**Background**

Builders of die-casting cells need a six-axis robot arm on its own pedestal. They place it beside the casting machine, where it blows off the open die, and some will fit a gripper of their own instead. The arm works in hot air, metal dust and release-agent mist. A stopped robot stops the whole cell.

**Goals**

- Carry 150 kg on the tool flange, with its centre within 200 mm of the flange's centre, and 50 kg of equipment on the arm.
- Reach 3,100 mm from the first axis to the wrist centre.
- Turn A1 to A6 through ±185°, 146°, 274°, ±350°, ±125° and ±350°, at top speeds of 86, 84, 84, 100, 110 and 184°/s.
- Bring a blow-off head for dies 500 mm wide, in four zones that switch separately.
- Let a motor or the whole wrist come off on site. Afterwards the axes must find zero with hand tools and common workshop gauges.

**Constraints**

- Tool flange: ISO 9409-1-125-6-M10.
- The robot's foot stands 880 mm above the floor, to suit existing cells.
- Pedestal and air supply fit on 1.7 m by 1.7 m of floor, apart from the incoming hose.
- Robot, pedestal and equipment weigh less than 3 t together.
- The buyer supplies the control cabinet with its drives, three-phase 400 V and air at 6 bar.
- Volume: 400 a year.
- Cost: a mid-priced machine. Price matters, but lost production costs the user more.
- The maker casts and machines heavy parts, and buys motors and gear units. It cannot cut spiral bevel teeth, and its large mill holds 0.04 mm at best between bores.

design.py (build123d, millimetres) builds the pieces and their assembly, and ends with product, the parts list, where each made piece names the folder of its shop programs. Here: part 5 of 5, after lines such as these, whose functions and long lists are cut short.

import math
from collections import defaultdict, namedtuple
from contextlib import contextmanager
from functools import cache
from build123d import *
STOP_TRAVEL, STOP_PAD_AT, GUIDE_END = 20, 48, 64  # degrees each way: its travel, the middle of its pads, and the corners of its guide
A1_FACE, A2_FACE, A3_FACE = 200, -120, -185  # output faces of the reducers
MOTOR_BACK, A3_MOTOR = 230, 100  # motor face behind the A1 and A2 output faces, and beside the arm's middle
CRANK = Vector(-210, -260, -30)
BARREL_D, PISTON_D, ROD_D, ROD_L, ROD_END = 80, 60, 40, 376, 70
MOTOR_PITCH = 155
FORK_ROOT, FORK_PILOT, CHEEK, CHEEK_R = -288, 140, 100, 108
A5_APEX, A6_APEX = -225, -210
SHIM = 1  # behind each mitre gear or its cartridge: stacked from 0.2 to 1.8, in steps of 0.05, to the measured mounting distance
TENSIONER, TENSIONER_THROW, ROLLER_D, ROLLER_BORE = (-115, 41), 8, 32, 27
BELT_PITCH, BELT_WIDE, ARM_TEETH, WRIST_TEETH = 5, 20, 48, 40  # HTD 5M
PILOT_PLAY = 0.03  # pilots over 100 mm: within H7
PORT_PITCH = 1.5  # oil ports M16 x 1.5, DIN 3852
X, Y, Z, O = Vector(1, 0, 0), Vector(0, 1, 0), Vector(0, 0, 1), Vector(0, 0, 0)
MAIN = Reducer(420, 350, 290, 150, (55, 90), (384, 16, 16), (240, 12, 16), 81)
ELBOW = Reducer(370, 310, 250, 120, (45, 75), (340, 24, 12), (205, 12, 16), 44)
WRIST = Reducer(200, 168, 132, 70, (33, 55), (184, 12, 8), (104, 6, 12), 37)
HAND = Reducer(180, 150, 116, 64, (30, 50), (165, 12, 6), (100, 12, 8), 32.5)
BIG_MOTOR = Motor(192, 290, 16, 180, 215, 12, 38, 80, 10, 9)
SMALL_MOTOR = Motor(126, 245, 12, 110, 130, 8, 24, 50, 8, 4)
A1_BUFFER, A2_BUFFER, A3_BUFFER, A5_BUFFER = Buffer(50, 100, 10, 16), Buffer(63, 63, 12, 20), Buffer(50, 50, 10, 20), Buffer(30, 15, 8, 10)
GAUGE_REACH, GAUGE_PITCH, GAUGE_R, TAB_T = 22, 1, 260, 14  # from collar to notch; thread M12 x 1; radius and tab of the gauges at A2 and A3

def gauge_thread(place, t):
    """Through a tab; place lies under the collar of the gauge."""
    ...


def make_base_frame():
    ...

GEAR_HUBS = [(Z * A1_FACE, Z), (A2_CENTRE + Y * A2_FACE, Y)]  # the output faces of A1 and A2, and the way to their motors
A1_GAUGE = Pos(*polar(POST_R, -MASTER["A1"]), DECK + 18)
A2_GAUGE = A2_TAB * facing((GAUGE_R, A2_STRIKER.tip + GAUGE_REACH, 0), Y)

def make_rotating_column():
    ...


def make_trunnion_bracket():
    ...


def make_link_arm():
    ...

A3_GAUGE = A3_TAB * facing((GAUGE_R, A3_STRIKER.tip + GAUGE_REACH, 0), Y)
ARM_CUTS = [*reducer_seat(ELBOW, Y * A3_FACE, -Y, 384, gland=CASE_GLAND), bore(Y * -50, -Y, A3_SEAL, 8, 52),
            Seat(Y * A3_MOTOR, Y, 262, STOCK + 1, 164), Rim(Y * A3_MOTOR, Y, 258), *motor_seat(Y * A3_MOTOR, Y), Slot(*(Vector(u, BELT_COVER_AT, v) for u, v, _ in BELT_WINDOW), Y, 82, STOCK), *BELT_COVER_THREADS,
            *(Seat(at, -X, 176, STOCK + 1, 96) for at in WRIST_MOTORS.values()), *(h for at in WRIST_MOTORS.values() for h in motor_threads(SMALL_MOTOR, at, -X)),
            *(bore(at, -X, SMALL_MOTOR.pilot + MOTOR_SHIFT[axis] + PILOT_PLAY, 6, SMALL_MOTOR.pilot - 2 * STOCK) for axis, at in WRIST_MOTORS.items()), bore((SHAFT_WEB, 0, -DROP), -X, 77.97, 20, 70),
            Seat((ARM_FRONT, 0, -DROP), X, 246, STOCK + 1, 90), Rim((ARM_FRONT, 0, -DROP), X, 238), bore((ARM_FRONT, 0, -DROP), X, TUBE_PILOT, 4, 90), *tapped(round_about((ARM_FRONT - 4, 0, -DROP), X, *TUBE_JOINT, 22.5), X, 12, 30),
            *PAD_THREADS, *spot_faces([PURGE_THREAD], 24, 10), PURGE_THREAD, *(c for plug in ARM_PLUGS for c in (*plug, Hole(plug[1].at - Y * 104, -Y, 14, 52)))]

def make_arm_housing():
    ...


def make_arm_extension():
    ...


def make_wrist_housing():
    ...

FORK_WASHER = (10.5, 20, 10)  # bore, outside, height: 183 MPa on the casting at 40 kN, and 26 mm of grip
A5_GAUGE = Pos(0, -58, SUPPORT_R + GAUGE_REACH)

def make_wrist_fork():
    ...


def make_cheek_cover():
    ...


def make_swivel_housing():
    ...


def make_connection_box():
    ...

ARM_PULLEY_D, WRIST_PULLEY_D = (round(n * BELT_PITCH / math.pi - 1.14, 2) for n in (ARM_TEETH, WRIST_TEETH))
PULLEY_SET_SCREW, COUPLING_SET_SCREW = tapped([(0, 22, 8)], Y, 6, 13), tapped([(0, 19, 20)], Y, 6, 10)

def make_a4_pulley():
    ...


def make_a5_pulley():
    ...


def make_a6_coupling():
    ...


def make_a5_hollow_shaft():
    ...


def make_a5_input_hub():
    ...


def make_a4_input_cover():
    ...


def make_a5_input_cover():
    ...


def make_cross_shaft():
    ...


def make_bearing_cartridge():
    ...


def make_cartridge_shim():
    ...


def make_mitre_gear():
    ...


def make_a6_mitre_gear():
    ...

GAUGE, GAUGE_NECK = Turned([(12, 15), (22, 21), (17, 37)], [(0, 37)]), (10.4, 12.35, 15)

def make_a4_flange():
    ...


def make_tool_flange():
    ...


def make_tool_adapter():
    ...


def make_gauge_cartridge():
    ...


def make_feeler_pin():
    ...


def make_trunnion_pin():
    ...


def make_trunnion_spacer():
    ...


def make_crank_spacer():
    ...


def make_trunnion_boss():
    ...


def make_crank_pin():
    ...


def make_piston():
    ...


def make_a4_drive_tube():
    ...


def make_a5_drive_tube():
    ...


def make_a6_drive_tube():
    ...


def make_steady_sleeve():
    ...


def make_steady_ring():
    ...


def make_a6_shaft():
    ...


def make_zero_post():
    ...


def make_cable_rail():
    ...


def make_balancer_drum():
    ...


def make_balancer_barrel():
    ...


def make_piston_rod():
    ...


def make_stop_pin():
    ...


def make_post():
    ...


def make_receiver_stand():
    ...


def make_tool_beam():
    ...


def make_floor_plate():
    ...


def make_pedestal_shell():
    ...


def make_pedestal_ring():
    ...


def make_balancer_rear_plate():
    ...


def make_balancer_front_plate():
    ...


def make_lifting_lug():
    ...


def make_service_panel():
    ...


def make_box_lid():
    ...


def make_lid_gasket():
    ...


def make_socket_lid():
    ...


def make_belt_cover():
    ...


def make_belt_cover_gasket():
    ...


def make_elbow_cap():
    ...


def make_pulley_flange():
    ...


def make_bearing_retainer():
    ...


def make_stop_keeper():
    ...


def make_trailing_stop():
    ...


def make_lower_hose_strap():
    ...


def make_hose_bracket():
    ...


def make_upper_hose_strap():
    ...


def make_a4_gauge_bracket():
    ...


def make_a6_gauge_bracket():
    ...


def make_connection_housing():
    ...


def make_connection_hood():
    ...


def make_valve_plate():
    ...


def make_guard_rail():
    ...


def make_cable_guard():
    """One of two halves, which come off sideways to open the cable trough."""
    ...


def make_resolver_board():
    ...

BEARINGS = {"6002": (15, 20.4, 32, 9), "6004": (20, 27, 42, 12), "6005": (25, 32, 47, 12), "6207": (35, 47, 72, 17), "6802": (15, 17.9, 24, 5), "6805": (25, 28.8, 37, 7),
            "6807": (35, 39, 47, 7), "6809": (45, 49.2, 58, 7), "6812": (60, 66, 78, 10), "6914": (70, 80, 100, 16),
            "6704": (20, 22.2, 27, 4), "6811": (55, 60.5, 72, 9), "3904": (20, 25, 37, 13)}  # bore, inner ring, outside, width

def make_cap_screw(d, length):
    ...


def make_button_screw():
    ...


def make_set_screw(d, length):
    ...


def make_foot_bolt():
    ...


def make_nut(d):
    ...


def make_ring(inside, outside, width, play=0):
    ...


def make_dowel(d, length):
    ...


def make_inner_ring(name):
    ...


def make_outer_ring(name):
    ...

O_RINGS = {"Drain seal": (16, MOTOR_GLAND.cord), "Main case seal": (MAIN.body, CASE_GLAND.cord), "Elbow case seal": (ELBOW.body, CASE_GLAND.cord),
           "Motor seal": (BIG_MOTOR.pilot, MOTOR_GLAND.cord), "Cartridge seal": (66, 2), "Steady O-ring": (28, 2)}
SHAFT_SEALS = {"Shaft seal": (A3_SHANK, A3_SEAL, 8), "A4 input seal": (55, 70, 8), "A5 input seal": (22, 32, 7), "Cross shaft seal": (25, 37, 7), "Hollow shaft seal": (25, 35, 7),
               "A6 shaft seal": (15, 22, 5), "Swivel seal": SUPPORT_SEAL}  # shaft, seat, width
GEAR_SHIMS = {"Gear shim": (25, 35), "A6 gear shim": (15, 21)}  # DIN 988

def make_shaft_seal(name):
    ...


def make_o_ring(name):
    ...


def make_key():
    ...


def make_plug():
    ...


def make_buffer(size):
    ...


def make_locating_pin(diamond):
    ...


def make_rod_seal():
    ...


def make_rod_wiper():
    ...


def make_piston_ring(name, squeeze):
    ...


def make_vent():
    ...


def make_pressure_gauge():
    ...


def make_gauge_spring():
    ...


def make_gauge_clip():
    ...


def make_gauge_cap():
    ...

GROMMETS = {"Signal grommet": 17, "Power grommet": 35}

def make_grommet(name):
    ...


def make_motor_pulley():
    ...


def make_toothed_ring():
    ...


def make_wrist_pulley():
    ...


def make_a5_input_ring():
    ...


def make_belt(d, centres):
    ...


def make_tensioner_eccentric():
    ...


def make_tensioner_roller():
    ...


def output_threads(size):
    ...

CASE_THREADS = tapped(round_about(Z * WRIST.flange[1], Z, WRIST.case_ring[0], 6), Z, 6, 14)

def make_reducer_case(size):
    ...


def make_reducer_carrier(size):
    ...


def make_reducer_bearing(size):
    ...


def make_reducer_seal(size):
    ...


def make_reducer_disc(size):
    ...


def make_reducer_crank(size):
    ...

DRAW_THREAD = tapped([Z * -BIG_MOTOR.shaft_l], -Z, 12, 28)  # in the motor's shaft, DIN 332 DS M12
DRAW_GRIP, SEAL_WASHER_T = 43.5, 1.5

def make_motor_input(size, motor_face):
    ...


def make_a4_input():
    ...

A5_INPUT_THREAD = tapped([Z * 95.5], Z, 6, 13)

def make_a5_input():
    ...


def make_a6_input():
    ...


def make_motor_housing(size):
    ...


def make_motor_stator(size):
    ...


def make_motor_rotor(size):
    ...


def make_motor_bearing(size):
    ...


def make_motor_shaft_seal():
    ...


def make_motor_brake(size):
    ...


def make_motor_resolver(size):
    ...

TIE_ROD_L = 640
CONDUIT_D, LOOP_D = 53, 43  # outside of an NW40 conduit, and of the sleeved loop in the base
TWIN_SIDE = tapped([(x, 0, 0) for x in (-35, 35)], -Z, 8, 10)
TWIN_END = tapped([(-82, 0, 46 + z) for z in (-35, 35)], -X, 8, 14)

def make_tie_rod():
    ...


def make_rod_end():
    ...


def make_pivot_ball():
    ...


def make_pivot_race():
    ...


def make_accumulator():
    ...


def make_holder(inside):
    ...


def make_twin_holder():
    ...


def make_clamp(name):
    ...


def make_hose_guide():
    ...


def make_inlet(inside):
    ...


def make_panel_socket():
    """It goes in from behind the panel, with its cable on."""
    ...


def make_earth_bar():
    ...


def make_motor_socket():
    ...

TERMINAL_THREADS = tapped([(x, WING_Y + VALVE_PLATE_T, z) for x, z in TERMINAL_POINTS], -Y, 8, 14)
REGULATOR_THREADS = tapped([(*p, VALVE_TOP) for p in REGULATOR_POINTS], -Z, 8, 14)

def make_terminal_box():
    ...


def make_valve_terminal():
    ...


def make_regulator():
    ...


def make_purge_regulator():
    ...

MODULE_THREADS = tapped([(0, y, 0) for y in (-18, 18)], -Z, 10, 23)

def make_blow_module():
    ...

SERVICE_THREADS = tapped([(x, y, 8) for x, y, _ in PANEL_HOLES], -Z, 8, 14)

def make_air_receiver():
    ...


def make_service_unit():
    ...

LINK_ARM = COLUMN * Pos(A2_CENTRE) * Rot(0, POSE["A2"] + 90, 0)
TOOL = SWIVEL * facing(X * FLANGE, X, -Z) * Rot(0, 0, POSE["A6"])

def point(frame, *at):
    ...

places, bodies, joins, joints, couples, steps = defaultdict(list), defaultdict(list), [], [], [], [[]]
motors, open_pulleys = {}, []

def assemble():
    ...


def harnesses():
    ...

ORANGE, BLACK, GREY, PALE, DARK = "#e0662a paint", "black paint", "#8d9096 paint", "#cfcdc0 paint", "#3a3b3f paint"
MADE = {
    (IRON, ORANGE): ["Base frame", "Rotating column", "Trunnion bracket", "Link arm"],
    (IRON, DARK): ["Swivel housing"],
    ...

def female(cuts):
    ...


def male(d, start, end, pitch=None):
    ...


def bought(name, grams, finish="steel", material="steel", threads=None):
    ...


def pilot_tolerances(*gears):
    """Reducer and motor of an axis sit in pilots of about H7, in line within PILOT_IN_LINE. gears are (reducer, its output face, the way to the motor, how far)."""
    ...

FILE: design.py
def piece_list():
    pieces = {name: {"folder": name.lower().replace(" ", "_"), "material": material, "finish": finish} for (material, finish), names in MADE.items() for name in names}
    pieces["Gauge cartridge"]["threads"] = male(12, 0, GAUGE_NECK[1], GAUGE_PITCH)
    for name, *seats in (("Rotating column", (A1_GAUGE, 18), (A2_GAUGE, TAB_T)), ("Arm housing", (A3_GAUGE, TAB_T)), ("Wrist fork", (A5_GAUGE, 15))):
        pieces[name]["threads"] = female([gauge_thread(*seat) for seat in seats])
    for kind, size, rating, kg, gears in (("Main", MAIN, "7000 N m, ratio 235", 98, {"Main input gear": 2200}), ("Elbow", ELBOW, "4400 N m, ratio 231", 62, {"Elbow input gear": 1800}),
                                          ("Wrist", WRIST, "1100 N m, ratio 181", 11, {"A4 input gear": 330, "A5 input gear": 240}), ("Hand", HAND, "600 N m, ratio 101", 8.5, {"A6 input gear": 1000})):
        name = f"cycloidal reducer {rating}, with angular-contact main bearings"
        threads = {"case": female(CASE_THREADS) if size is WRIST else None, "carrier": female(output_threads(size))}
        for part, share in (("case", 360), ("carrier", 419), ("bearing", 30), ("seal", 3), ("disc", 58), ("crank", 14)):
            pieces[f"{kind} reducer {part}"] = bought(name, round(kg * share), {"case": DARK, "seal": "black rubber"}.get(part, "steel"), "rubber FKM" if part == "seal" else "steel", threads.get(part))
        pieces |= {gear: bought(name, grams) for gear, grams in gears.items()}
    pieces["A5 input gear"]["threads"] = female(A5_INPUT_THREAD)
    for kind, rating, kg in (("Main", "5.4 kW, 36 N m and 18 A at stall, with oil-tight flange, FKM shaft seal, holding brake 50 N m", 32), ("Wrist", "2.3 kW, 11 N m and 7 A at stall, with holding brake 13 N m", 13)):
        for part, share, finish in (("housing", 250, BLACK), ("stator", 380, "copper"), ("rotor", 250, "steel"), ("brake", 85, "zinc steel"), ("resolver", 11, "brass"), ("bearing", 12, "steel")):
            pieces[f"{kind} motor {part}"] = bought(f"AC servo motor 400 V {rating} and resolver", kg * share, finish, "aluminium" if part == "housing" else "steel")
    pieces["Main motor rotor"]["threads"] = female(DRAW_THREAD)
    pieces["Main motor shaft seal"] = bought(pieces["Main motor housing"]["bought"], 14, "black rubber", "rubber FKM")
    for name, (d, _, outside, width) in BEARINGS.items():
        for ring, share in (("inner", 0.0016), ("outer", 0.0026)):
            pieces[f"Bearing {name} {ring} ring"] = {"bought": f"BEARING {name}"} if d <= 25 and name[0] == "6" else bought(f"ball bearing {name}-2RS C3 {d}x{outside}x{width}", round(share * (outside ** 2 - d ** 2) * width))
    pieces |= {name: {"bought": "ISO4762 " + name.split()[1]} for name in places if name.startswith("Screw M")}
    return pieces | {
        "Button screw": {"bought": "ISO7380 M6x12"}, "Set screw": {"bought": "ISO4026 M10x20"}, "Foot bolt": {"bought": "ISO4017 M24x80"}, "Foot washer": {"bought": "ISO7089 M24"},
        "Nut M8": {"bought": "ISO4032 M8"}, "Nut M16": {"bought": "ISO4032 M16"}, "Tie rod": {"bought": f"ROD M16x{TIE_ROD_L}"}, "Dowel": {"bought": "ISO2338 10x24"},
        "Hub set screw": {"bought": "ISO4026 M6x6"}, "Washer M12": {"bought": "ISO7089 M12"}, "Earth screw": {"bought": "ISO4762 M8x16"},
        **{name: {"bought": f"ORING {inside:g}x{cord:g}", "material": "rubber NBR"} for name, (inside, cord) in O_RINGS.items()},
        "Bonded seal": bought("bonded sealing washer 20.7x28x1.5, steel with an NBR lip", 3, "zinc steel"),
        "Draw screw seal": bought("bonded sealing washer 12.7x20x1.5, steel with an NBR lip", 2, "zinc steel"),
        "Rod bush": bought("wrapped bronze plain bush 40x44x12", 27, "bronze", "phosphor bronze"),
        **{f"Tensioner {part}": bought(f"eccentric belt tension roller {ROLLER_D}x{BELT_WIDE} on a needle bearing, throw {TENSIONER_THROW}", grams) for part, grams in (("eccentric", 131), ("roller", 36))},
        "Key": bought("parallel key DIN 6885-3 A 6x4x16", 3),
        "Oil plug": bought("magnetic screw plug DIN 908 M16x1.5 with sealing ring", 28, "zinc steel", threads=male(16, 0, -12, PORT_PITCH)),
        "Filling valve": bought("filling valve M16x1.5 with sealing ring and rupture disc 300 bar", 30, "zinc steel", threads=male(16, 0, -12, PORT_PITCH)),
        **{name: bought(f"polyurethane buffer {b.d}x{b.high}, 70 Shore D, on a steel plate with stud M{b.stud}", grams, "black plastic", "TPU", male(b.stud, 0, -b.stud_l))
           for name, b, grams in (("Stop pad", A1_BUFFER, 280), ("A2 buffer", A2_BUFFER, 320), ("A3 buffer", A3_BUFFER, 170), ("A5 buffer", A5_BUFFER, 26))},
        "Rod seal": bought("polyurethane U-cup rod seal 40x48x5.8, 400 bar", 4, "blue plastic", "TPU"),
        "Rod wiper": bought("polyurethane rod wiper 40x50x5/8 in a steel case", 8, "blue plastic", "TPU"),
        "Piston seal": bought("piston seal 60x49x4.2, PTFE-bronze glide ring on an NBR energiser, 400 bar", 6, "black rubber", "rubber NBR"),
        "Piston wiper": bought("piston wiper 60x52x4.2, PTFE scraper on an NBR energiser", 4, "black rubber", "rubber NBR"),
        "Guide ring": bought("piston guide strip 9.5x1.5, PTFE-bronze, scarf cut for a 60 bore", 8, "bronze", "PTFE") | {"flexible": True},
        "Drum vent": bought("screw-in membrane vent M12x1.5, IP67, with O-ring", 12, DARK, "stainless steel", male(12, 0, -8, PORT_PITCH)),
        "Pressure gauge": bought("glycerine-filled pressure gauge 40 mm, 400 bar, M12x1.5 with sealing ring", 110, "stainless steel", threads=male(12, 0, -10, PORT_PITCH)),
        "Purge regulator": bought("screw-in low-pressure regulator, set to 0.1 bar, M12x1.5 with sealing ring", 90, DARK, "aluminium", male(12, 0, -10, PORT_PITCH)),
        "Drain plug": bought("taper screw plug DIN 906 M12x1.5", 6, "zinc steel", threads=male(12, 0, -10, PORT_PITCH)),
        "Grease plug": bought("taper screw plug DIN 906 M8x1", 2, "zinc steel", threads=male(8, 0, -8, 1)),
        "Round pin": bought("locating pin DIN 6321 B 20x28", 83), "Diamond pin": bought("diamond locating pin DIN 6321 C 20x28", 56),
        "Post stud": {"bought": "ISO4026 M12x35"}, "Pin plug": {"bought": "ISO4026 M16x16", "finish": "blackened steel"}, "Gauge clip": {"bought": "DIN6799 4"},
        "Gauge spring": bought("compression spring 0.6x7, 15 long when free", 0.3, "stainless steel", "stainless steel"),
        "Gauge cap": bought("push-on protective cap 17x12", 2, "black rubber", "rubber NBR"),
        "Gauge nut": bought("thin nut M12x1", 6, "zinc steel", threads=[{**male(12, 0, 6, GAUGE_PITCH)[0], "male": False}]),
        **{name: bought("split multi-cable grommet for a 44 mm hole, IP65", 18, "black rubber", "rubber EPDM") for name in GROMMETS},
        "Motor pulley": bought("timing pulley HTD 48-5M, 50 wide, bore 24 H7 with keyway and thread M6", 1650, "blackened steel", threads=female(PULLEY_SET_SCREW)),
        "Toothed ring": bought("timing pulley HTD 48-5M-20 with two flanges, bore 65 H7", 220, "blackened steel"),
        "Wrist pulley": bought("timing pulley HTD 40-5M-20 with one flange, bore 20 H7 with keyway", 510, "blackened steel"),
        "A5 input ring": bought("timing pulley HTD 40-5M-20 with one flange, bore 47 H7", 210, "blackened steel"),
        **{name: bought(f"radial shaft seal {d}x{seat}x{wide} FKM", round(0.0014 * (seat ** 2 - d ** 2) * wide), "black rubber", "rubber FKM") for name, (d, seat, wide) in SHAFT_SEALS.items()},
        **{name: bought(f"shim rings DIN 988 {d}x{outside}, stacked to fit, {SHIM} mm nominal", round(0.006 * (outside ** 2 - d ** 2) * SHIM, 1)) for name, (d, outside) in GEAR_SHIMS.items()},
        "Fork washer": bought("hardened spacer washer 10.5x20x10", 18, "blackened steel"), "Dowel 12x30": {"bought": "ISO2338 12x30"},
        **{f"Trunnion bearing {ring} ring": bought("sealed maintenance-free spherical plain bearing GE 40 UK-2RS 40x62x28", 160) for ring in ("inner", "outer")},
        **{name: bought("rod end M24 with a sealed maintenance-free spherical plain bearing GE 40 UK-2RS", grams, threads=threads)
           for name, grams, threads in (("Rod end", 1200, male(24, -ROD_END, -ROD_END - 35)), ("Rod end ball", 160, None))},
        "Accumulator": bought("diaphragm accumulator 0.7 l 300 bar, M16x1.5 with sealing ring", 2900, BLACK, threads=male(16, 0, -12, PORT_PITCH)),
        "Arm belt": bought("toothed belt HTD 550-5M-20", 45, "black rubber", "rubber CR"),
        "A5 belt": bought("toothed belt HTD 650-5M-20", 53, "black rubber", "rubber CR"),
        "A6 belt": bought("toothed belt HTD 620-5M-20", 50, "black rubber", "rubber CR"),
        "Conduit holder": bought("split conduit clamp NW40", 130, "black plastic", "PA6-GF30"),
        "Twin conduit holder": bought("split twin conduit clamp NW40", 520, DARK, "aluminium", female(TWIN_SIDE + TWIN_END)),
        "Cable clamp": bought("hinged rubber-lined cable clamp 24 mm on a stud M8", 32, "zinc steel", threads=male(8, 0, -12)),
        "Hose clamp": bought("hinged rubber-lined hose clamp 33 mm on a stud M8", 48, "zinc steel", threads=male(8, 0, -12)),
        "Loop holder": bought("split cable clamp 43 mm", 130, "black plastic", "PA6-GF30"),
        "Hose guide": bought("split conduit end ring NW40 on a steel stud M16", 300, "black plastic", "PA6", male(16, 0, -22)),
        "Motor socket": bought("heavy-duty panel socket 24 B with flange gasket, IP65, six modules of 3 contacts 690 V 40 A and 4 of 10 A, in a frame with a leading earth contact", 450, GREY, "aluminium"),
        **{name: bought(f"M23 back-panel socket, {pins} pins, IP67, moulded onto its cable", 80, "nickel", "brass", male(25, -3, 8, 1.5)) for name, pins in (("Data socket", 12), ("Control socket", 9))},
        "Socket nut": bought("lock nut M25x1.5", 12, "nickel", "brass", [{**male(25, 0, 5, 1.5)[0], "male": False}]),
        "Earth bar": bought("earth bar, 9 screw terminals for 1 to 10 mm2", 60, "brass", "brass"), "Earth stud": {"bought": "STUD M5x12"}, "Earth nut": {"bought": "ISO4032 M5"},
        "Air inlet": bought("bulkhead push-in fitting 16 mm", 60, "nickel", "brass", male(20, 0, -14, 1.5)),
        "Lock nut": bought("lock nut M20x1.5", 10, "nickel", "brass", [{**male(20, 0, 5, 1.5)[0], "male": False}]),
        "Terminal box": bought("sheet-steel terminal box 380x300x80 with fieldbus coupler 24 V", 5200, DARK, threads=female(TERMINAL_THREADS)),
        "Valve terminal": bought("valve terminal, 9 solenoid valves 24 V 1 W", 6500, DARK, "aluminium"),
        "Regulator": bought("pressure regulator G1/2 with gauge", 900, DARK, "aluminium", female(REGULATOR_THREADS)),
        "Blow module": bought("die blow-off module with three 2 mm nozzles", 1600, DARK, "aluminium", female(MODULE_THREADS)),
        "Air receiver": bought("air receiver 17 l 11 bar with weld-on feet", 11500, GREY),
        "Service unit": bought("air service unit G3/4: shut-off valve, filter and regulator", 4800, BLACK, "aluminium", female(SERVICE_THREADS)),
    }


RATINGS = {"A1": (7000, 17500, 86), "A2": (7000, 17500, 84), "A3": (4400, 11000, 84), "A4": (1100, 2500, 100), "A5": (1100, 2500, 110), "A6": (600, 1500, 184)}  # N m, N m, degrees a second

if __name__ == "__main__":
    assemble()
    assembly = Compound(children=[
        *[at * make_floor_plate() for at in places["Floor plate"]],  # Floor plate
        *[at * make_pedestal_shell() for at in places["Pedestal shell"]],  # Pedestal shell
        *[at * make_pedestal_ring() for at in places["Pedestal ring"]],  # Pedestal ring
        *[at * make_cable_rail() for at in places["Cable rail"]],  # Cable rail
        *[at * make_locating_pin(False) for at in places["Round pin"]],  # Round pin
        *[at * make_locating_pin(True) for at in places["Diamond pin"]],  # Diamond pin
        *[at * make_receiver_stand() for at in places["Receiver stand"]],  # Receiver stand
        *[at * make_post() for at in places["Post"]],  # Post
        *[at * make_air_receiver() for at in places["Air receiver"]],  # Air receiver
        *[at * make_service_panel() for at in places["Service panel"]],  # Service panel
        *[at * make_service_unit() for at in places["Service unit"]],  # Service unit
        *[at * make_cap_screw(8, 20) for at in places["Screw M8x20"]],  # Screw M8x20
        *[at * make_base_frame() for at in places["Base frame"]],  # Base frame
        *[at * make_trailing_stop() for at in places["Trailing stop"]],  # Trailing stop
        *[at * make_stop_pin() for at in places["Stop pin"]],  # Stop pin
        *[at * make_buffer(A1_BUFFER) for at in places["Stop pad"]],  # Stop pad
        *[at * make_stop_keeper() for at in places["Stop keeper"]],  # Stop keeper
        *[at * make_cap_screw(10, 30) for at in places["Screw M10x30"]],  # Screw M10x30
        *[at * make_holder(LOOP_D) for at in places["Loop holder"]],  # Loop holder
        *[at * make_cap_screw(8, 80) for at in places["Screw M8x80"]],  # Screw M8x80
        *[at * make_gauge_cartridge() for at in places["Gauge cartridge"]],  # Gauge cartridge
        *[at * make_gauge_spring() for at in places["Gauge spring"]],  # Gauge spring
        *[at * make_feeler_pin() for at in places["Feeler pin"]],  # Feeler pin
        *[at * make_gauge_clip() for at in places["Gauge clip"]],  # Gauge clip
        *[at * make_gauge_cap() for at in places["Gauge cap"]],  # Gauge cap
        *[at * make_nut(12) for at in places["Gauge nut"]],  # Gauge nut
        *[at * make_set_screw(12, 35) for at in places["Post stud"]],  # Post stud
        *[at * make_zero_post() for at in places["Zero post"]],  # Zero post
        *[at * make_set_screw(12, 10) for at in places["Drain plug"]],  # Drain plug

        *[at * make_o_ring("Drain seal") for at in places["Drain seal"]],  # Drain seal
        *[at * make_cable_guard() for at in places["Cable guard"]],  # Cable guard
        *[at * make_button_screw() for at in places["Button screw"]],  # Button screw
        *[at * make_rotating_column() for at in places["Rotating column"]],  # Rotating column
        *[at * make_o_ring("Main case seal") for at in places["Main case seal"]],  # Main case seal
        *[at * make_reducer_case(MAIN) for at in places["Main reducer case"]],  # Main reducer case
        *[at * make_reducer_carrier(MAIN) for at in places["Main reducer carrier"]],  # Main reducer carrier
        *[at * make_motor_input(MAIN, MOTOR_BACK) for at in places["Main input gear"]],  # Main input gear
        *[at * make_ring(12.7, 20, SEAL_WASHER_T) for at in places["Draw screw seal"]],  # Draw screw seal
        *[at * make_reducer_seal(MAIN) for at in places["Main reducer seal"]],  # Main reducer seal
        *[at * make_reducer_bearing(MAIN) for at in places["Main reducer bearing"]],  # Main reducer bearing
        *[at * make_reducer_disc(MAIN) for at in places["Main reducer disc"]],  # Main reducer disc
        *[at * make_reducer_crank(MAIN) for at in places["Main reducer crank"]],  # Main reducer crank
        *[at * make_cap_screw(16, 60) for at in places["Screw M16x60"]],  # Screw M16x60
        *[at * make_holder(CONDUIT_D) for at in places["Conduit holder"]],  # Conduit holder
        *[at * make_ring(25, 44, 4) for at in places["Foot washer"]],  # Foot washer
        *[at * make_foot_bolt() for at in places["Foot bolt"]],  # Foot bolt
        *[at * make_o_ring("Motor seal") for at in places["Motor seal"]],  # Motor seal
        *[at * make_motor_housing(BIG_MOTOR) for at in places["Main motor housing"]],  # Main motor housing
        *[at * make_motor_stator(BIG_MOTOR) for at in places["Main motor stator"]],  # Main motor stator
        *[at * make_motor_rotor(BIG_MOTOR) for at in places["Main motor rotor"]],  # Main motor rotor
        *[at * make_motor_brake(BIG_MOTOR) for at in places["Main motor brake"]],  # Main motor brake
        *[at * make_motor_resolver(BIG_MOTOR) for at in places["Main motor resolver"]],  # Main motor resolver
        *[at * make_motor_bearing(BIG_MOTOR) for at in places["Main motor bearing"]],  # Main motor bearing
        *[at * make_motor_shaft_seal() for at in places["Main motor shaft seal"]],  # Main motor shaft seal
        *[at * make_cap_screw(12, 35) for at in places["Screw M12x35"]],  # Screw M12x35
        *[at * make_clamp("Cable clamp") for at in places["Cable clamp"]],  # Cable clamp
        *[at * make_plug() for at in places["Oil plug"]],  # Oil plug
        *[at * make_buffer(A2_BUFFER) for at in places["A2 buffer"]],  # A2 buffer
        *[at * make_link_arm() for at in places["Link arm"]],  # Link arm
        *[at * make_balancer_drum() for at in places["Balancer drum"]],  # Balancer drum
        *[at * make_trunnion_boss() for at in places["Trunnion boss"]],  # Trunnion boss
        *[at * make_lifting_lug() for at in places["Lifting lug"]],  # Lifting lug
        *[at * make_pivot_ball() for at in places["Trunnion bearing inner ring"]],  # Trunnion bearing inner ring
        *[at * make_pivot_race() for at in places["Trunnion bearing outer ring"]],  # Trunnion bearing outer ring
        *[at * make_balancer_front_plate() for at in places["Balancer front plate"]],  # Balancer front plate
        *[at * make_balancer_barrel() for at in places["Balancer barrel"]],  # Balancer barrel
        *[at * make_ring(40.06, 44.03, 12) for at in places["Rod bush"]],  # Rod bush
        *[at * make_rod_seal() for at in places["Rod seal"]],  # Rod seal
        *[at * make_rod_wiper() for at in places["Rod wiper"]],  # Rod wiper
        *[at * make_pressure_gauge() for at in places["Pressure gauge"]],  # Pressure gauge
        *[at * make_piston_rod() for at in places["Piston rod"]],  # Piston rod
        *[at * make_piston() for at in places["Piston"]],  # Piston
        *[at * make_ring(20.7, 28, 1.5) for at in places["Bonded seal"]],  # Bonded seal
        *[at * make_cap_screw(20, 60) for at in places["Screw M20x60"]],  # Screw M20x60
        *[at * make_piston_ring("Piston seal", 0.3) for at in places["Piston seal"]],  # Piston seal
        *[at * make_piston_ring("Guide ring", -0.02) for at in places["Guide ring"]],  # Guide ring
        *[at * make_piston_ring("Piston wiper", 0.25) for at in places["Piston wiper"]],  # Piston wiper
        *[at * make_rod_end() for at in places["Rod end"]],  # Rod end
        *[at * make_pivot_ball() for at in places["Rod end ball"]],  # Rod end ball
        *[at * make_accumulator() for at in places["Accumulator"]],  # Accumulator
        *[at * make_plug() for at in places["Filling valve"]],  # Filling valve
        *[at * make_balancer_rear_plate() for at in places["Balancer rear plate"]],  # Balancer rear plate
        *[at * make_vent() for at in places["Drum vent"]],  # Drum vent
        *[at * make_tie_rod() for at in places["Tie rod"]],  # Tie rod
        *[at * make_nut(16) for at in places["Nut M16"]],  # Nut M16
        *[at * make_trunnion_bracket() for at in places["Trunnion bracket"]],  # Trunnion bracket
        *[at * make_cap_screw(16, 70) for at in places["Screw M16x70"]],  # Screw M16x70
        *[at * make_cap_screw(16, 20) for at in places["Screw M16x20"]],  # Screw M16x20
        *[at * make_trunnion_pin() for at in places["Trunnion pin"]],  # Trunnion pin
        *[at * make_set_screw(16, 16) for at in places["Pin plug"]],  # Pin plug
        *[at * make_trunnion_spacer() for at in places["Trunnion spacer"]],  # Trunnion spacer
        *[at * make_set_screw(10, 20) for at in places["Set screw"]],  # Set screw
        *[at * make_crank_pin() for at in places["Crank pin"]],  # Crank pin
        *[at * make_crank_spacer() for at in places["Crank spacer"]],  # Crank spacer
        *[at * make_cap_screw(16, 160) for at in places["Screw M16x160"]],  # Screw M16x160
        *[at * make_arm_housing() for at in places["Arm housing"]],  # Arm housing
        *[at * make_shaft_seal("Shaft seal") for at in places["Shaft seal"]],  # Shaft seal
        *[at * make_o_ring("Elbow case seal") for at in places["Elbow case seal"]],  # Elbow case seal
        *[at * make_reducer_case(ELBOW) for at in places["Elbow reducer case"]],  # Elbow reducer case
        *[at * make_reducer_carrier(ELBOW) for at in places["Elbow reducer carrier"]],  # Elbow reducer carrier
        *[at * make_motor_input(ELBOW, A3_MOTOR - A3_FACE) for at in places["Elbow input gear"]],  # Elbow input gear
        *[at * make_reducer_seal(ELBOW) for at in places["Elbow reducer seal"]],  # Elbow reducer seal
        *[at * make_reducer_bearing(ELBOW) for at in places["Elbow reducer bearing"]],  # Elbow reducer bearing
        *[at * make_reducer_disc(ELBOW) for at in places["Elbow reducer disc"]],  # Elbow reducer disc
        *[at * make_reducer_crank(ELBOW) for at in places["Elbow reducer crank"]],  # Elbow reducer crank
        *[at * make_cap_screw(12, 50) for at in places["Screw M12x50"]],  # Screw M12x50
        *[at * make_a4_pulley() for at in places["A4 pulley"]],  # A4 pulley
        *[at * make_toothed_ring() for at in places["Toothed ring"]],  # Toothed ring
        *[at * make_buffer(A3_BUFFER) for at in places["A3 buffer"]],  # A3 buffer
        *[at * make_bearing_retainer() for at in places["Bearing retainer"]],  # Bearing retainer
        *[at * make_inner_ring("6812") for at in places["Bearing 6812 inner ring"]],  # Bearing 6812 inner ring
        *[at * make_outer_ring("6812") for at in places["Bearing 6812 outer ring"]],  # Bearing 6812 outer ring
        *[at * make_key() for at in places["Key"]],  # Key
        *[at * make_a5_pulley() for at in places["A5 pulley"]],  # A5 pulley
        *[at * make_inner_ring("6809") for at in places["Bearing 6809 inner ring"]],  # Bearing 6809 inner ring
        *[at * make_outer_ring("6809") for at in places["Bearing 6809 outer ring"]],  # Bearing 6809 outer ring
        *[at * make_inner_ring("6807") for at in places["Bearing 6807 inner ring"]],  # Bearing 6807 inner ring
        *[at * make_outer_ring("6807") for at in places["Bearing 6807 outer ring"]],  # Bearing 6807 outer ring
        *[at * make_cap_screw(4, 10) for at in places["Screw M4x10"]],  # Screw M4x10
        *[at * make_belt(ARM_PULLEY_D, MOTOR_PITCH) for at in places["Arm belt"]],  # Arm belt
        *[at * make_motor_housing(SMALL_MOTOR) for at in places["Wrist motor housing"]],  # Wrist motor housing
        *[at * make_motor_stator(SMALL_MOTOR) for at in places["Wrist motor stator"]],  # Wrist motor stator
        *[at * make_motor_rotor(SMALL_MOTOR) for at in places["Wrist motor rotor"]],  # Wrist motor rotor
        *[at * make_motor_brake(SMALL_MOTOR) for at in places["Wrist motor brake"]],  # Wrist motor brake
        *[at * make_motor_resolver(SMALL_MOTOR) for at in places["Wrist motor resolver"]],  # Wrist motor resolver
        *[at * make_motor_bearing(SMALL_MOTOR) for at in places["Wrist motor bearing"]],  # Wrist motor bearing
        *[at * make_motor_pulley() for at in places["Motor pulley"]],  # Motor pulley
        *[at * make_set_screw(6, 6) for at in places["Hub set screw"]],  # Hub set screw
        *[at * make_cap_screw(8, 25) for at in places["Screw M8x25"]],  # Screw M8x25
        *[at * make_a6_coupling() for at in places["A6 coupling"]],  # A6 coupling
        *[at * make_belt_cover() for at in places["Belt cover"]],  # Belt cover
        *[at * make_belt_cover_gasket() for at in places["Belt cover gasket"]],  # Belt cover gasket
        *[at * make_cap_screw(6, 16) for at in places["Screw M6x16"]],  # Screw M6x16
        *[at * make_purge_regulator() for at in places["Purge regulator"]],  # Purge regulator
        *[at * make_elbow_cap() for at in places["Elbow cap"]],  # Elbow cap
        *[at * make_lower_hose_strap() for at in places["Lower hose strap"]],  # Lower hose strap
        *[at * make_twin_holder() for at in places["Twin conduit holder"]],  # Twin conduit holder
        *[at * make_cap_screw(8, 12) for at in places["Screw M8x12"]],  # Screw M8x12
        *[at * make_cap_screw(8, 16) for at in places["Screw M8x16"]],  # Screw M8x16
        *[at * make_upper_hose_strap() for at in places["Upper hose strap"]],  # Upper hose strap
        *[at * make_arm_extension() for at in places["Arm extension"]],  # Arm extension
        *[at * make_ring(13, 24, 2.5) for at in places["Washer M12"]],  # Washer M12
        *[at * make_wrist_housing() for at in places["Wrist housing"]],  # Wrist housing
        *[at * make_hose_guide() for at in places["Hose guide"]],  # Hose guide
        *[at * make_a6_drive_tube() for at in places["A6 drive tube"]],  # A6 drive tube
        *[at * make_a5_drive_tube() for at in places["A5 drive tube"]],  # A5 drive tube
        *[at * make_a4_drive_tube() for at in places["A4 drive tube"]],  # A4 drive tube
        *[at * make_inner_ring("6704") for at in places["Bearing 6704 inner ring"]],  # Bearing 6704 inner ring
        *[at * make_outer_ring("6704") for at in places["Bearing 6704 outer ring"]],  # Bearing 6704 outer ring
        *[at * make_steady_sleeve() for at in places["Steady sleeve"]],  # Steady sleeve
        *[at * make_steady_ring() for at in places["Steady ring"]],  # Steady ring
        *[at * make_o_ring("Steady O-ring") for at in places["Steady O-ring"]],  # Steady O-ring
        *[at * make_reducer_case(WRIST) for at in places["Wrist reducer case"]],  # Wrist reducer case
        *[at * make_reducer_carrier(WRIST) for at in places["Wrist reducer carrier"]],  # Wrist reducer carrier
        *[at * make_a4_input() for at in places["A4 input gear"]],  # A4 input gear
        *[at * make_reducer_seal(WRIST) for at in places["Wrist reducer seal"]],  # Wrist reducer seal
        *[at * make_reducer_bearing(WRIST) for at in places["Wrist reducer bearing"]],  # Wrist reducer bearing
        *[at * make_reducer_disc(WRIST) for at in places["Wrist reducer disc"]],  # Wrist reducer disc
        *[at * make_reducer_crank(WRIST) for at in places["Wrist reducer crank"]],  # Wrist reducer crank
        *[at * make_inner_ring("6805") for at in places["Bearing 6805 inner ring"]],  # Bearing 6805 inner ring
        *[at * make_outer_ring("6805") for at in places["Bearing 6805 outer ring"]],  # Bearing 6805 outer ring
        *[at * make_a5_hollow_shaft() for at in places["A5 hollow shaft"]],  # A5 hollow shaft
        *[at * make_inner_ring("6802") for at in places["Bearing 6802 inner ring"]],  # Bearing 6802 inner ring
        *[at * make_outer_ring("6802") for at in places["Bearing 6802 outer ring"]],  # Bearing 6802 outer ring
        *[at * make_a6_shaft() for at in places["A6 shaft"]],  # A6 shaft
        *[at * make_cap_screw(8, 35) for at in places["Screw M8x35"]],  # Screw M8x35
        *[at * make_cap_screw(8, 40) for at in places["Screw M8x40"]],  # Screw M8x40
        *[at * make_a4_gauge_bracket() for at in places["A4 gauge bracket"]],  # A4 gauge bracket
        *[at * make_a4_input_cover() for at in places["A4 input cover"]],  # A4 input cover
        *[at * make_shaft_seal("A4 input seal") for at in places["A4 input seal"]],  # A4 input seal
        *[at * make_inner_ring("6811") for at in places["Bearing 6811 inner ring"]],  # Bearing 6811 inner ring
        *[at * make_outer_ring("6811") for at in places["Bearing 6811 outer ring"]],  # Bearing 6811 outer ring
        *[at * make_set_screw(8, 8) for at in places["Grease plug"]],  # Grease plug
        *[at * make_a4_flange() for at in places["A4 flange"]],  # A4 flange
        *[at * make_dowel(12, 30) for at in places["Dowel 12x30"]],  # Dowel 12x30
        *[at * make_cap_screw(12, 30) for at in places["Screw M12x30"]],  # Screw M12x30
        *[at * make_inner_ring("6005") for at in places["Bearing 6005 inner ring"]],  # Bearing 6005 inner ring
        *[at * make_outer_ring("6005") for at in places["Bearing 6005 outer ring"]],  # Bearing 6005 outer ring
        *[at * make_mitre_gear() for at in places["Mitre gear"]],  # Mitre gear
        *[at * make_ring(*GEAR_SHIMS["A6 gear shim"], SHIM, 0.1) for at in places["A6 gear shim"]],  # A6 gear shim
        *[at * make_ring(*GEAR_SHIMS["Gear shim"], SHIM, 0.1) for at in places["Gear shim"]],  # Gear shim
        *[at * make_a6_mitre_gear() for at in places["A6 mitre gear"]],  # A6 mitre gear
        *[at * make_inner_ring("6002") for at in places["Bearing 6002 inner ring"]],  # Bearing 6002 inner ring
        *[at * make_outer_ring("6002") for at in places["Bearing 6002 outer ring"]],  # Bearing 6002 outer ring
        *[at * make_wrist_fork() for at in places["Wrist fork"]],  # Wrist fork
        *[at * make_ring(*FORK_WASHER) for at in places["Fork washer"]],  # Fork washer
        *[at * make_cap_screw(10, 40) for at in places["Screw M10x40"]],  # Screw M10x40
        *[at * make_buffer(A5_BUFFER) for at in places["A5 buffer"]],  # A5 buffer
        *[at * make_swivel_housing() for at in places["Swivel housing"]],  # Swivel housing
        *[at * make_inner_ring("6914") for at in places["Bearing 6914 inner ring"]],  # Bearing 6914 inner ring
        *[at * make_outer_ring("6914") for at in places["Bearing 6914 outer ring"]],  # Bearing 6914 outer ring
        *[at * make_reducer_case(HAND) for at in places["Hand reducer case"]],  # Hand reducer case
        *[at * make_reducer_carrier(HAND) for at in places["Hand reducer carrier"]],  # Hand reducer carrier
        *[at * make_a6_input() for at in places["A6 input gear"]],  # A6 input gear
        *[at * make_reducer_seal(HAND) for at in places["Hand reducer seal"]],  # Hand reducer seal
        *[at * make_reducer_bearing(HAND) for at in places["Hand reducer bearing"]],  # Hand reducer bearing
        *[at * make_reducer_disc(HAND) for at in places["Hand reducer disc"]],  # Hand reducer disc
        *[at * make_reducer_crank(HAND) for at in places["Hand reducer crank"]],  # Hand reducer crank
        *[at * make_inner_ring("6207") for at in places["Bearing 6207 inner ring"]],  # Bearing 6207 inner ring
        *[at * make_outer_ring("6207") for at in places["Bearing 6207 outer ring"]],  # Bearing 6207 outer ring
        *[at * make_hose_bracket() for at in places["Hose bracket"]],  # Hose bracket
        *[at * make_a6_gauge_bracket() for at in places["A6 gauge bracket"]],  # A6 gauge bracket
        *[at * make_cap_screw(6, 30) for at in places["Screw M6x30"]],  # Screw M6x30
        *[at * make_cap_screw(6, 35) for at in places["Screw M6x35"]],  # Screw M6x35
        *[at * make_a5_input() for at in places["A5 input gear"]],  # A5 input gear
        *[at * make_cap_screw(8, 30) for at in places["Screw M8x30"]],  # Screw M8x30
        *[at * make_cap_screw(12, 65) for at in places["Screw M12x65"]],  # Screw M12x65
        *[at * make_a5_input_cover() for at in places["A5 input cover"]],  # A5 input cover
        *[at * make_shaft_seal("A5 input seal") for at in places["A5 input seal"]],  # A5 input seal
        *[at * make_shaft_seal("Swivel seal") for at in places["Swivel seal"]],  # Swivel seal
        *[at * make_shaft_seal("A6 shaft seal") for at in places["A6 shaft seal"]],  # A6 shaft seal
        *[at * make_shaft_seal("Hollow shaft seal") for at in places["Hollow shaft seal"]],  # Hollow shaft seal
        *[at * make_shaft_seal("Cross shaft seal") for at in places["Cross shaft seal"]],  # Cross shaft seal
        *[at * make_inner_ring("3904") for at in places["Bearing 3904 inner ring"]],  # Bearing 3904 inner ring
        *[at * make_outer_ring("3904") for at in places["Bearing 3904 outer ring"]],  # Bearing 3904 outer ring
        *[at * make_a5_input_hub() for at in places["A5 input hub"]],  # A5 input hub
        *[at * make_a5_input_ring() for at in places["A5 input ring"]],  # A5 input ring
        *[at * make_wrist_pulley() for at in places["Wrist pulley"]],  # Wrist pulley
        *[at * make_bearing_cartridge() for at in places["Bearing cartridge"]],  # Bearing cartridge
        *[at * make_o_ring("Cartridge seal") for at in places["Cartridge seal"]],  # Cartridge seal
        *[at * make_cartridge_shim() for at in places["Cartridge shim"]],  # Cartridge shim
        *[at * make_cross_shaft() for at in places["Cross shaft"]],  # Cross shaft
        *[at * make_inner_ring("6004") for at in places["Bearing 6004 inner ring"]],  # Bearing 6004 inner ring
        *[at * make_outer_ring("6004") for at in places["Bearing 6004 outer ring"]],  # Bearing 6004 outer ring
        *[at * make_cap_screw(5, 20) for at in places["Screw M5x20"]],  # Screw M5x20
        *[at * make_belt(WRIST_PULLEY_D, -A5_APEX) for at in places["A5 belt"]],  # A5 belt
        *[at * make_belt(WRIST_PULLEY_D, -A6_APEX) for at in places["A6 belt"]],  # A6 belt
        *[at * make_pulley_flange() for at in places["Pulley flange"]],  # Pulley flange
        *[at * make_tensioner_eccentric() for at in places["Tensioner eccentric"]],  # Tensioner eccentric
        *[at * make_tensioner_roller() for at in places["Tensioner roller"]],  # Tensioner roller
        *[at * make_cap_screw(6, 50) for at in places["Screw M6x50"]],  # Screw M6x50
        *[at * make_cheek_cover() for at in places["Cheek cover"]],  # Cheek cover
        *[at * make_tool_flange() for at in places["Tool flange"]],  # Tool flange
        *[at * make_valve_plate() for at in places["Valve plate"]],  # Valve plate
        *[at * make_guard_rail() for at in places["Guard rail"]],  # Guard rail
        *[at * make_terminal_box() for at in places["Terminal box"]],  # Terminal box
        *[at * make_regulator() for at in places["Regulator"]],  # Regulator
        *[at * make_nut(8) for at in places["Nut M8"]],  # Nut M8
        *[at * make_cap_screw(10, 20) for at in places["Screw M10x20"]],  # Screw M10x20
        *[at * make_valve_terminal() for at in places["Valve terminal"]],  # Valve terminal
        *[at * make_cap_screw(5, 12) for at in places["Screw M5x12"]],  # Screw M5x12
        *[at * make_clamp("Hose clamp") for at in places["Hose clamp"]],  # Hose clamp
        *[at * make_dowel(10, 24) for at in places["Dowel"]],  # Dowel
        *[at * make_tool_adapter() for at in places["Tool adapter"]],  # Tool adapter
        *[at * make_tool_beam() for at in places["Tool beam"]],  # Tool beam
        *[at * make_blow_module() for at in places["Blow module"]],  # Blow module
        *[at * make_cap_screw(10, 100) for at in places["Screw M10x100"]],  # Screw M10x100
        *[at * make_connection_housing() for at in places["Connection housing"]],  # Connection housing
        *[at * make_connection_box() for at in places["Connection box"]],  # Connection box
        *[at * make_grommet("Signal grommet") for at in places["Signal grommet"]],  # Signal grommet
        *[at * make_grommet("Power grommet") for at in places["Power grommet"]],  # Power grommet
        *[at * make_lid_gasket() for at in places["Lid gasket"]],  # Lid gasket
        *[at * make_cap_screw(8, 16) for at in places["Earth screw"]],  # Earth screw
        *[at * make_resolver_board() for at in places["Resolver board"]],  # Resolver board
        *[at * make_cap_screw(3, 8) for at in places["Screw M3x8"]],  # Screw M3x8
        *[at * make_box_lid() for at in places["Box lid"]],  # Box lid
        *[at * make_socket_lid() for at in places["Socket lid"]],  # Socket lid
        *[at * make_motor_socket() for at in places["Motor socket"]],  # Motor socket
        *[at * make_earth_bar() for at in places["Earth bar"]],  # Earth bar
        *[at * make_ring(0, 5, 12) for at in places["Earth stud"]],  # Earth stud
        *[at * make_nut(5) for at in places["Earth nut"]],  # Earth nut
        *[at * make_connection_hood() for at in places["Connection hood"]],  # Connection hood
        *[at * make_panel_socket() for at in places["Data socket"]],  # Data socket
        *[at * make_nut(20) for at in places["Lock nut"]],  # Lock nut
        *[at * make_panel_socket() for at in places["Control socket"]],  # Control socket
        *[at * make_nut(25) for at in places["Socket nut"]],  # Socket nut
        *[at * make_inlet(16.2) for at in places["Air inlet"]],  # Air inlet
    ])
    product = {
        "name": "Six-axis industrial robot arm, foundry version, on its pedestal",
        "yearly": 400,
        "pieces": piece_list(),
        "bodies": bodies,
        "joins": joins,
        "joints": joints,
        "couples": couples,
        "loops": [{"between": ["piston rod", "link arm"], "at": point(LINK_ARM, CRANK), "axis": [0, 1, 0]}],
        "followers": [{"joint": "trailing stop", "between": ["Stop pin-1", "Rotating column-1"], "pushed": True}],
        "stops": [{"joint": "trailing stop", "at": end * STOP_TRAVEL, "between": ["Trailing stop-1", pad]} for end, pad in ((1, "Stop pad-1"), (-1, "Stop pad-2"))],
        "drives": [{"joint": axis, "by": motors[axis][0][1:3], "rated": rated, "peak": peak, "speed": speed, "brake": True, **({"with": "A4"} if axis > "A4" else {})} for axis, (rated, peak, speed) in RATINGS.items()],
        "tools": [{"on": "Tool flange-1", "at": point(TOOL, O), "payload_kg": 150}],
        "tolerances": {"Rotating column": pilot_tolerances(*((MAIN, face, out, MOTOR_BACK) for face, out in GEAR_HUBS)),
                       "Arm housing": pilot_tolerances((ELBOW, Y * A3_FACE, Y, A3_MOTOR - A3_FACE)),
                       "Wrist fork": {"general": "ISO 2768-mK", "features": [{"at": [FORK_ROOT + 3, FORK_PILOT / 2, 0], "size": "H7"}]},
                       "A4 flange": {"general": "ISO 2768-mK", "features": [{"at": [(FORK_PILOT - PILOT_PLAY) / 2, 0, 27], "size": "h7"}]},
                       "together": [["Rotating column", "Trunnion bracket"], ["Wrist fork", "A4 flange"]]},
        "order": steps[0],
        "harnesses": harnesses(),
        "show": [{"move": {"A1": 70, "A2": 45, "A3": -15, "A5": -32}, "seconds": 1.3},
                 {"move": {"A2": 68, "A3": -48, "A5": -22, "A6": 95}, "seconds": 1},
                 {"move": {"A4": 90, "A5": -55, "A6": 0}, "seconds": 1},
                 {"move": {"A1": -120, "A2": 10, "A3": -30, "A4": -40, "A5": -140}, "seconds": 2.4},
                 {"move": {"A1": 0, "A2": 0, "A3": 0, "A4": 0, "A5": 0}, "seconds": 1.6}],
        "stands": False,
        "mounted": ["Floor plate-1"],
        "spec": {"grams": 2370000, "volts": 400, "watts": 7300},
    }
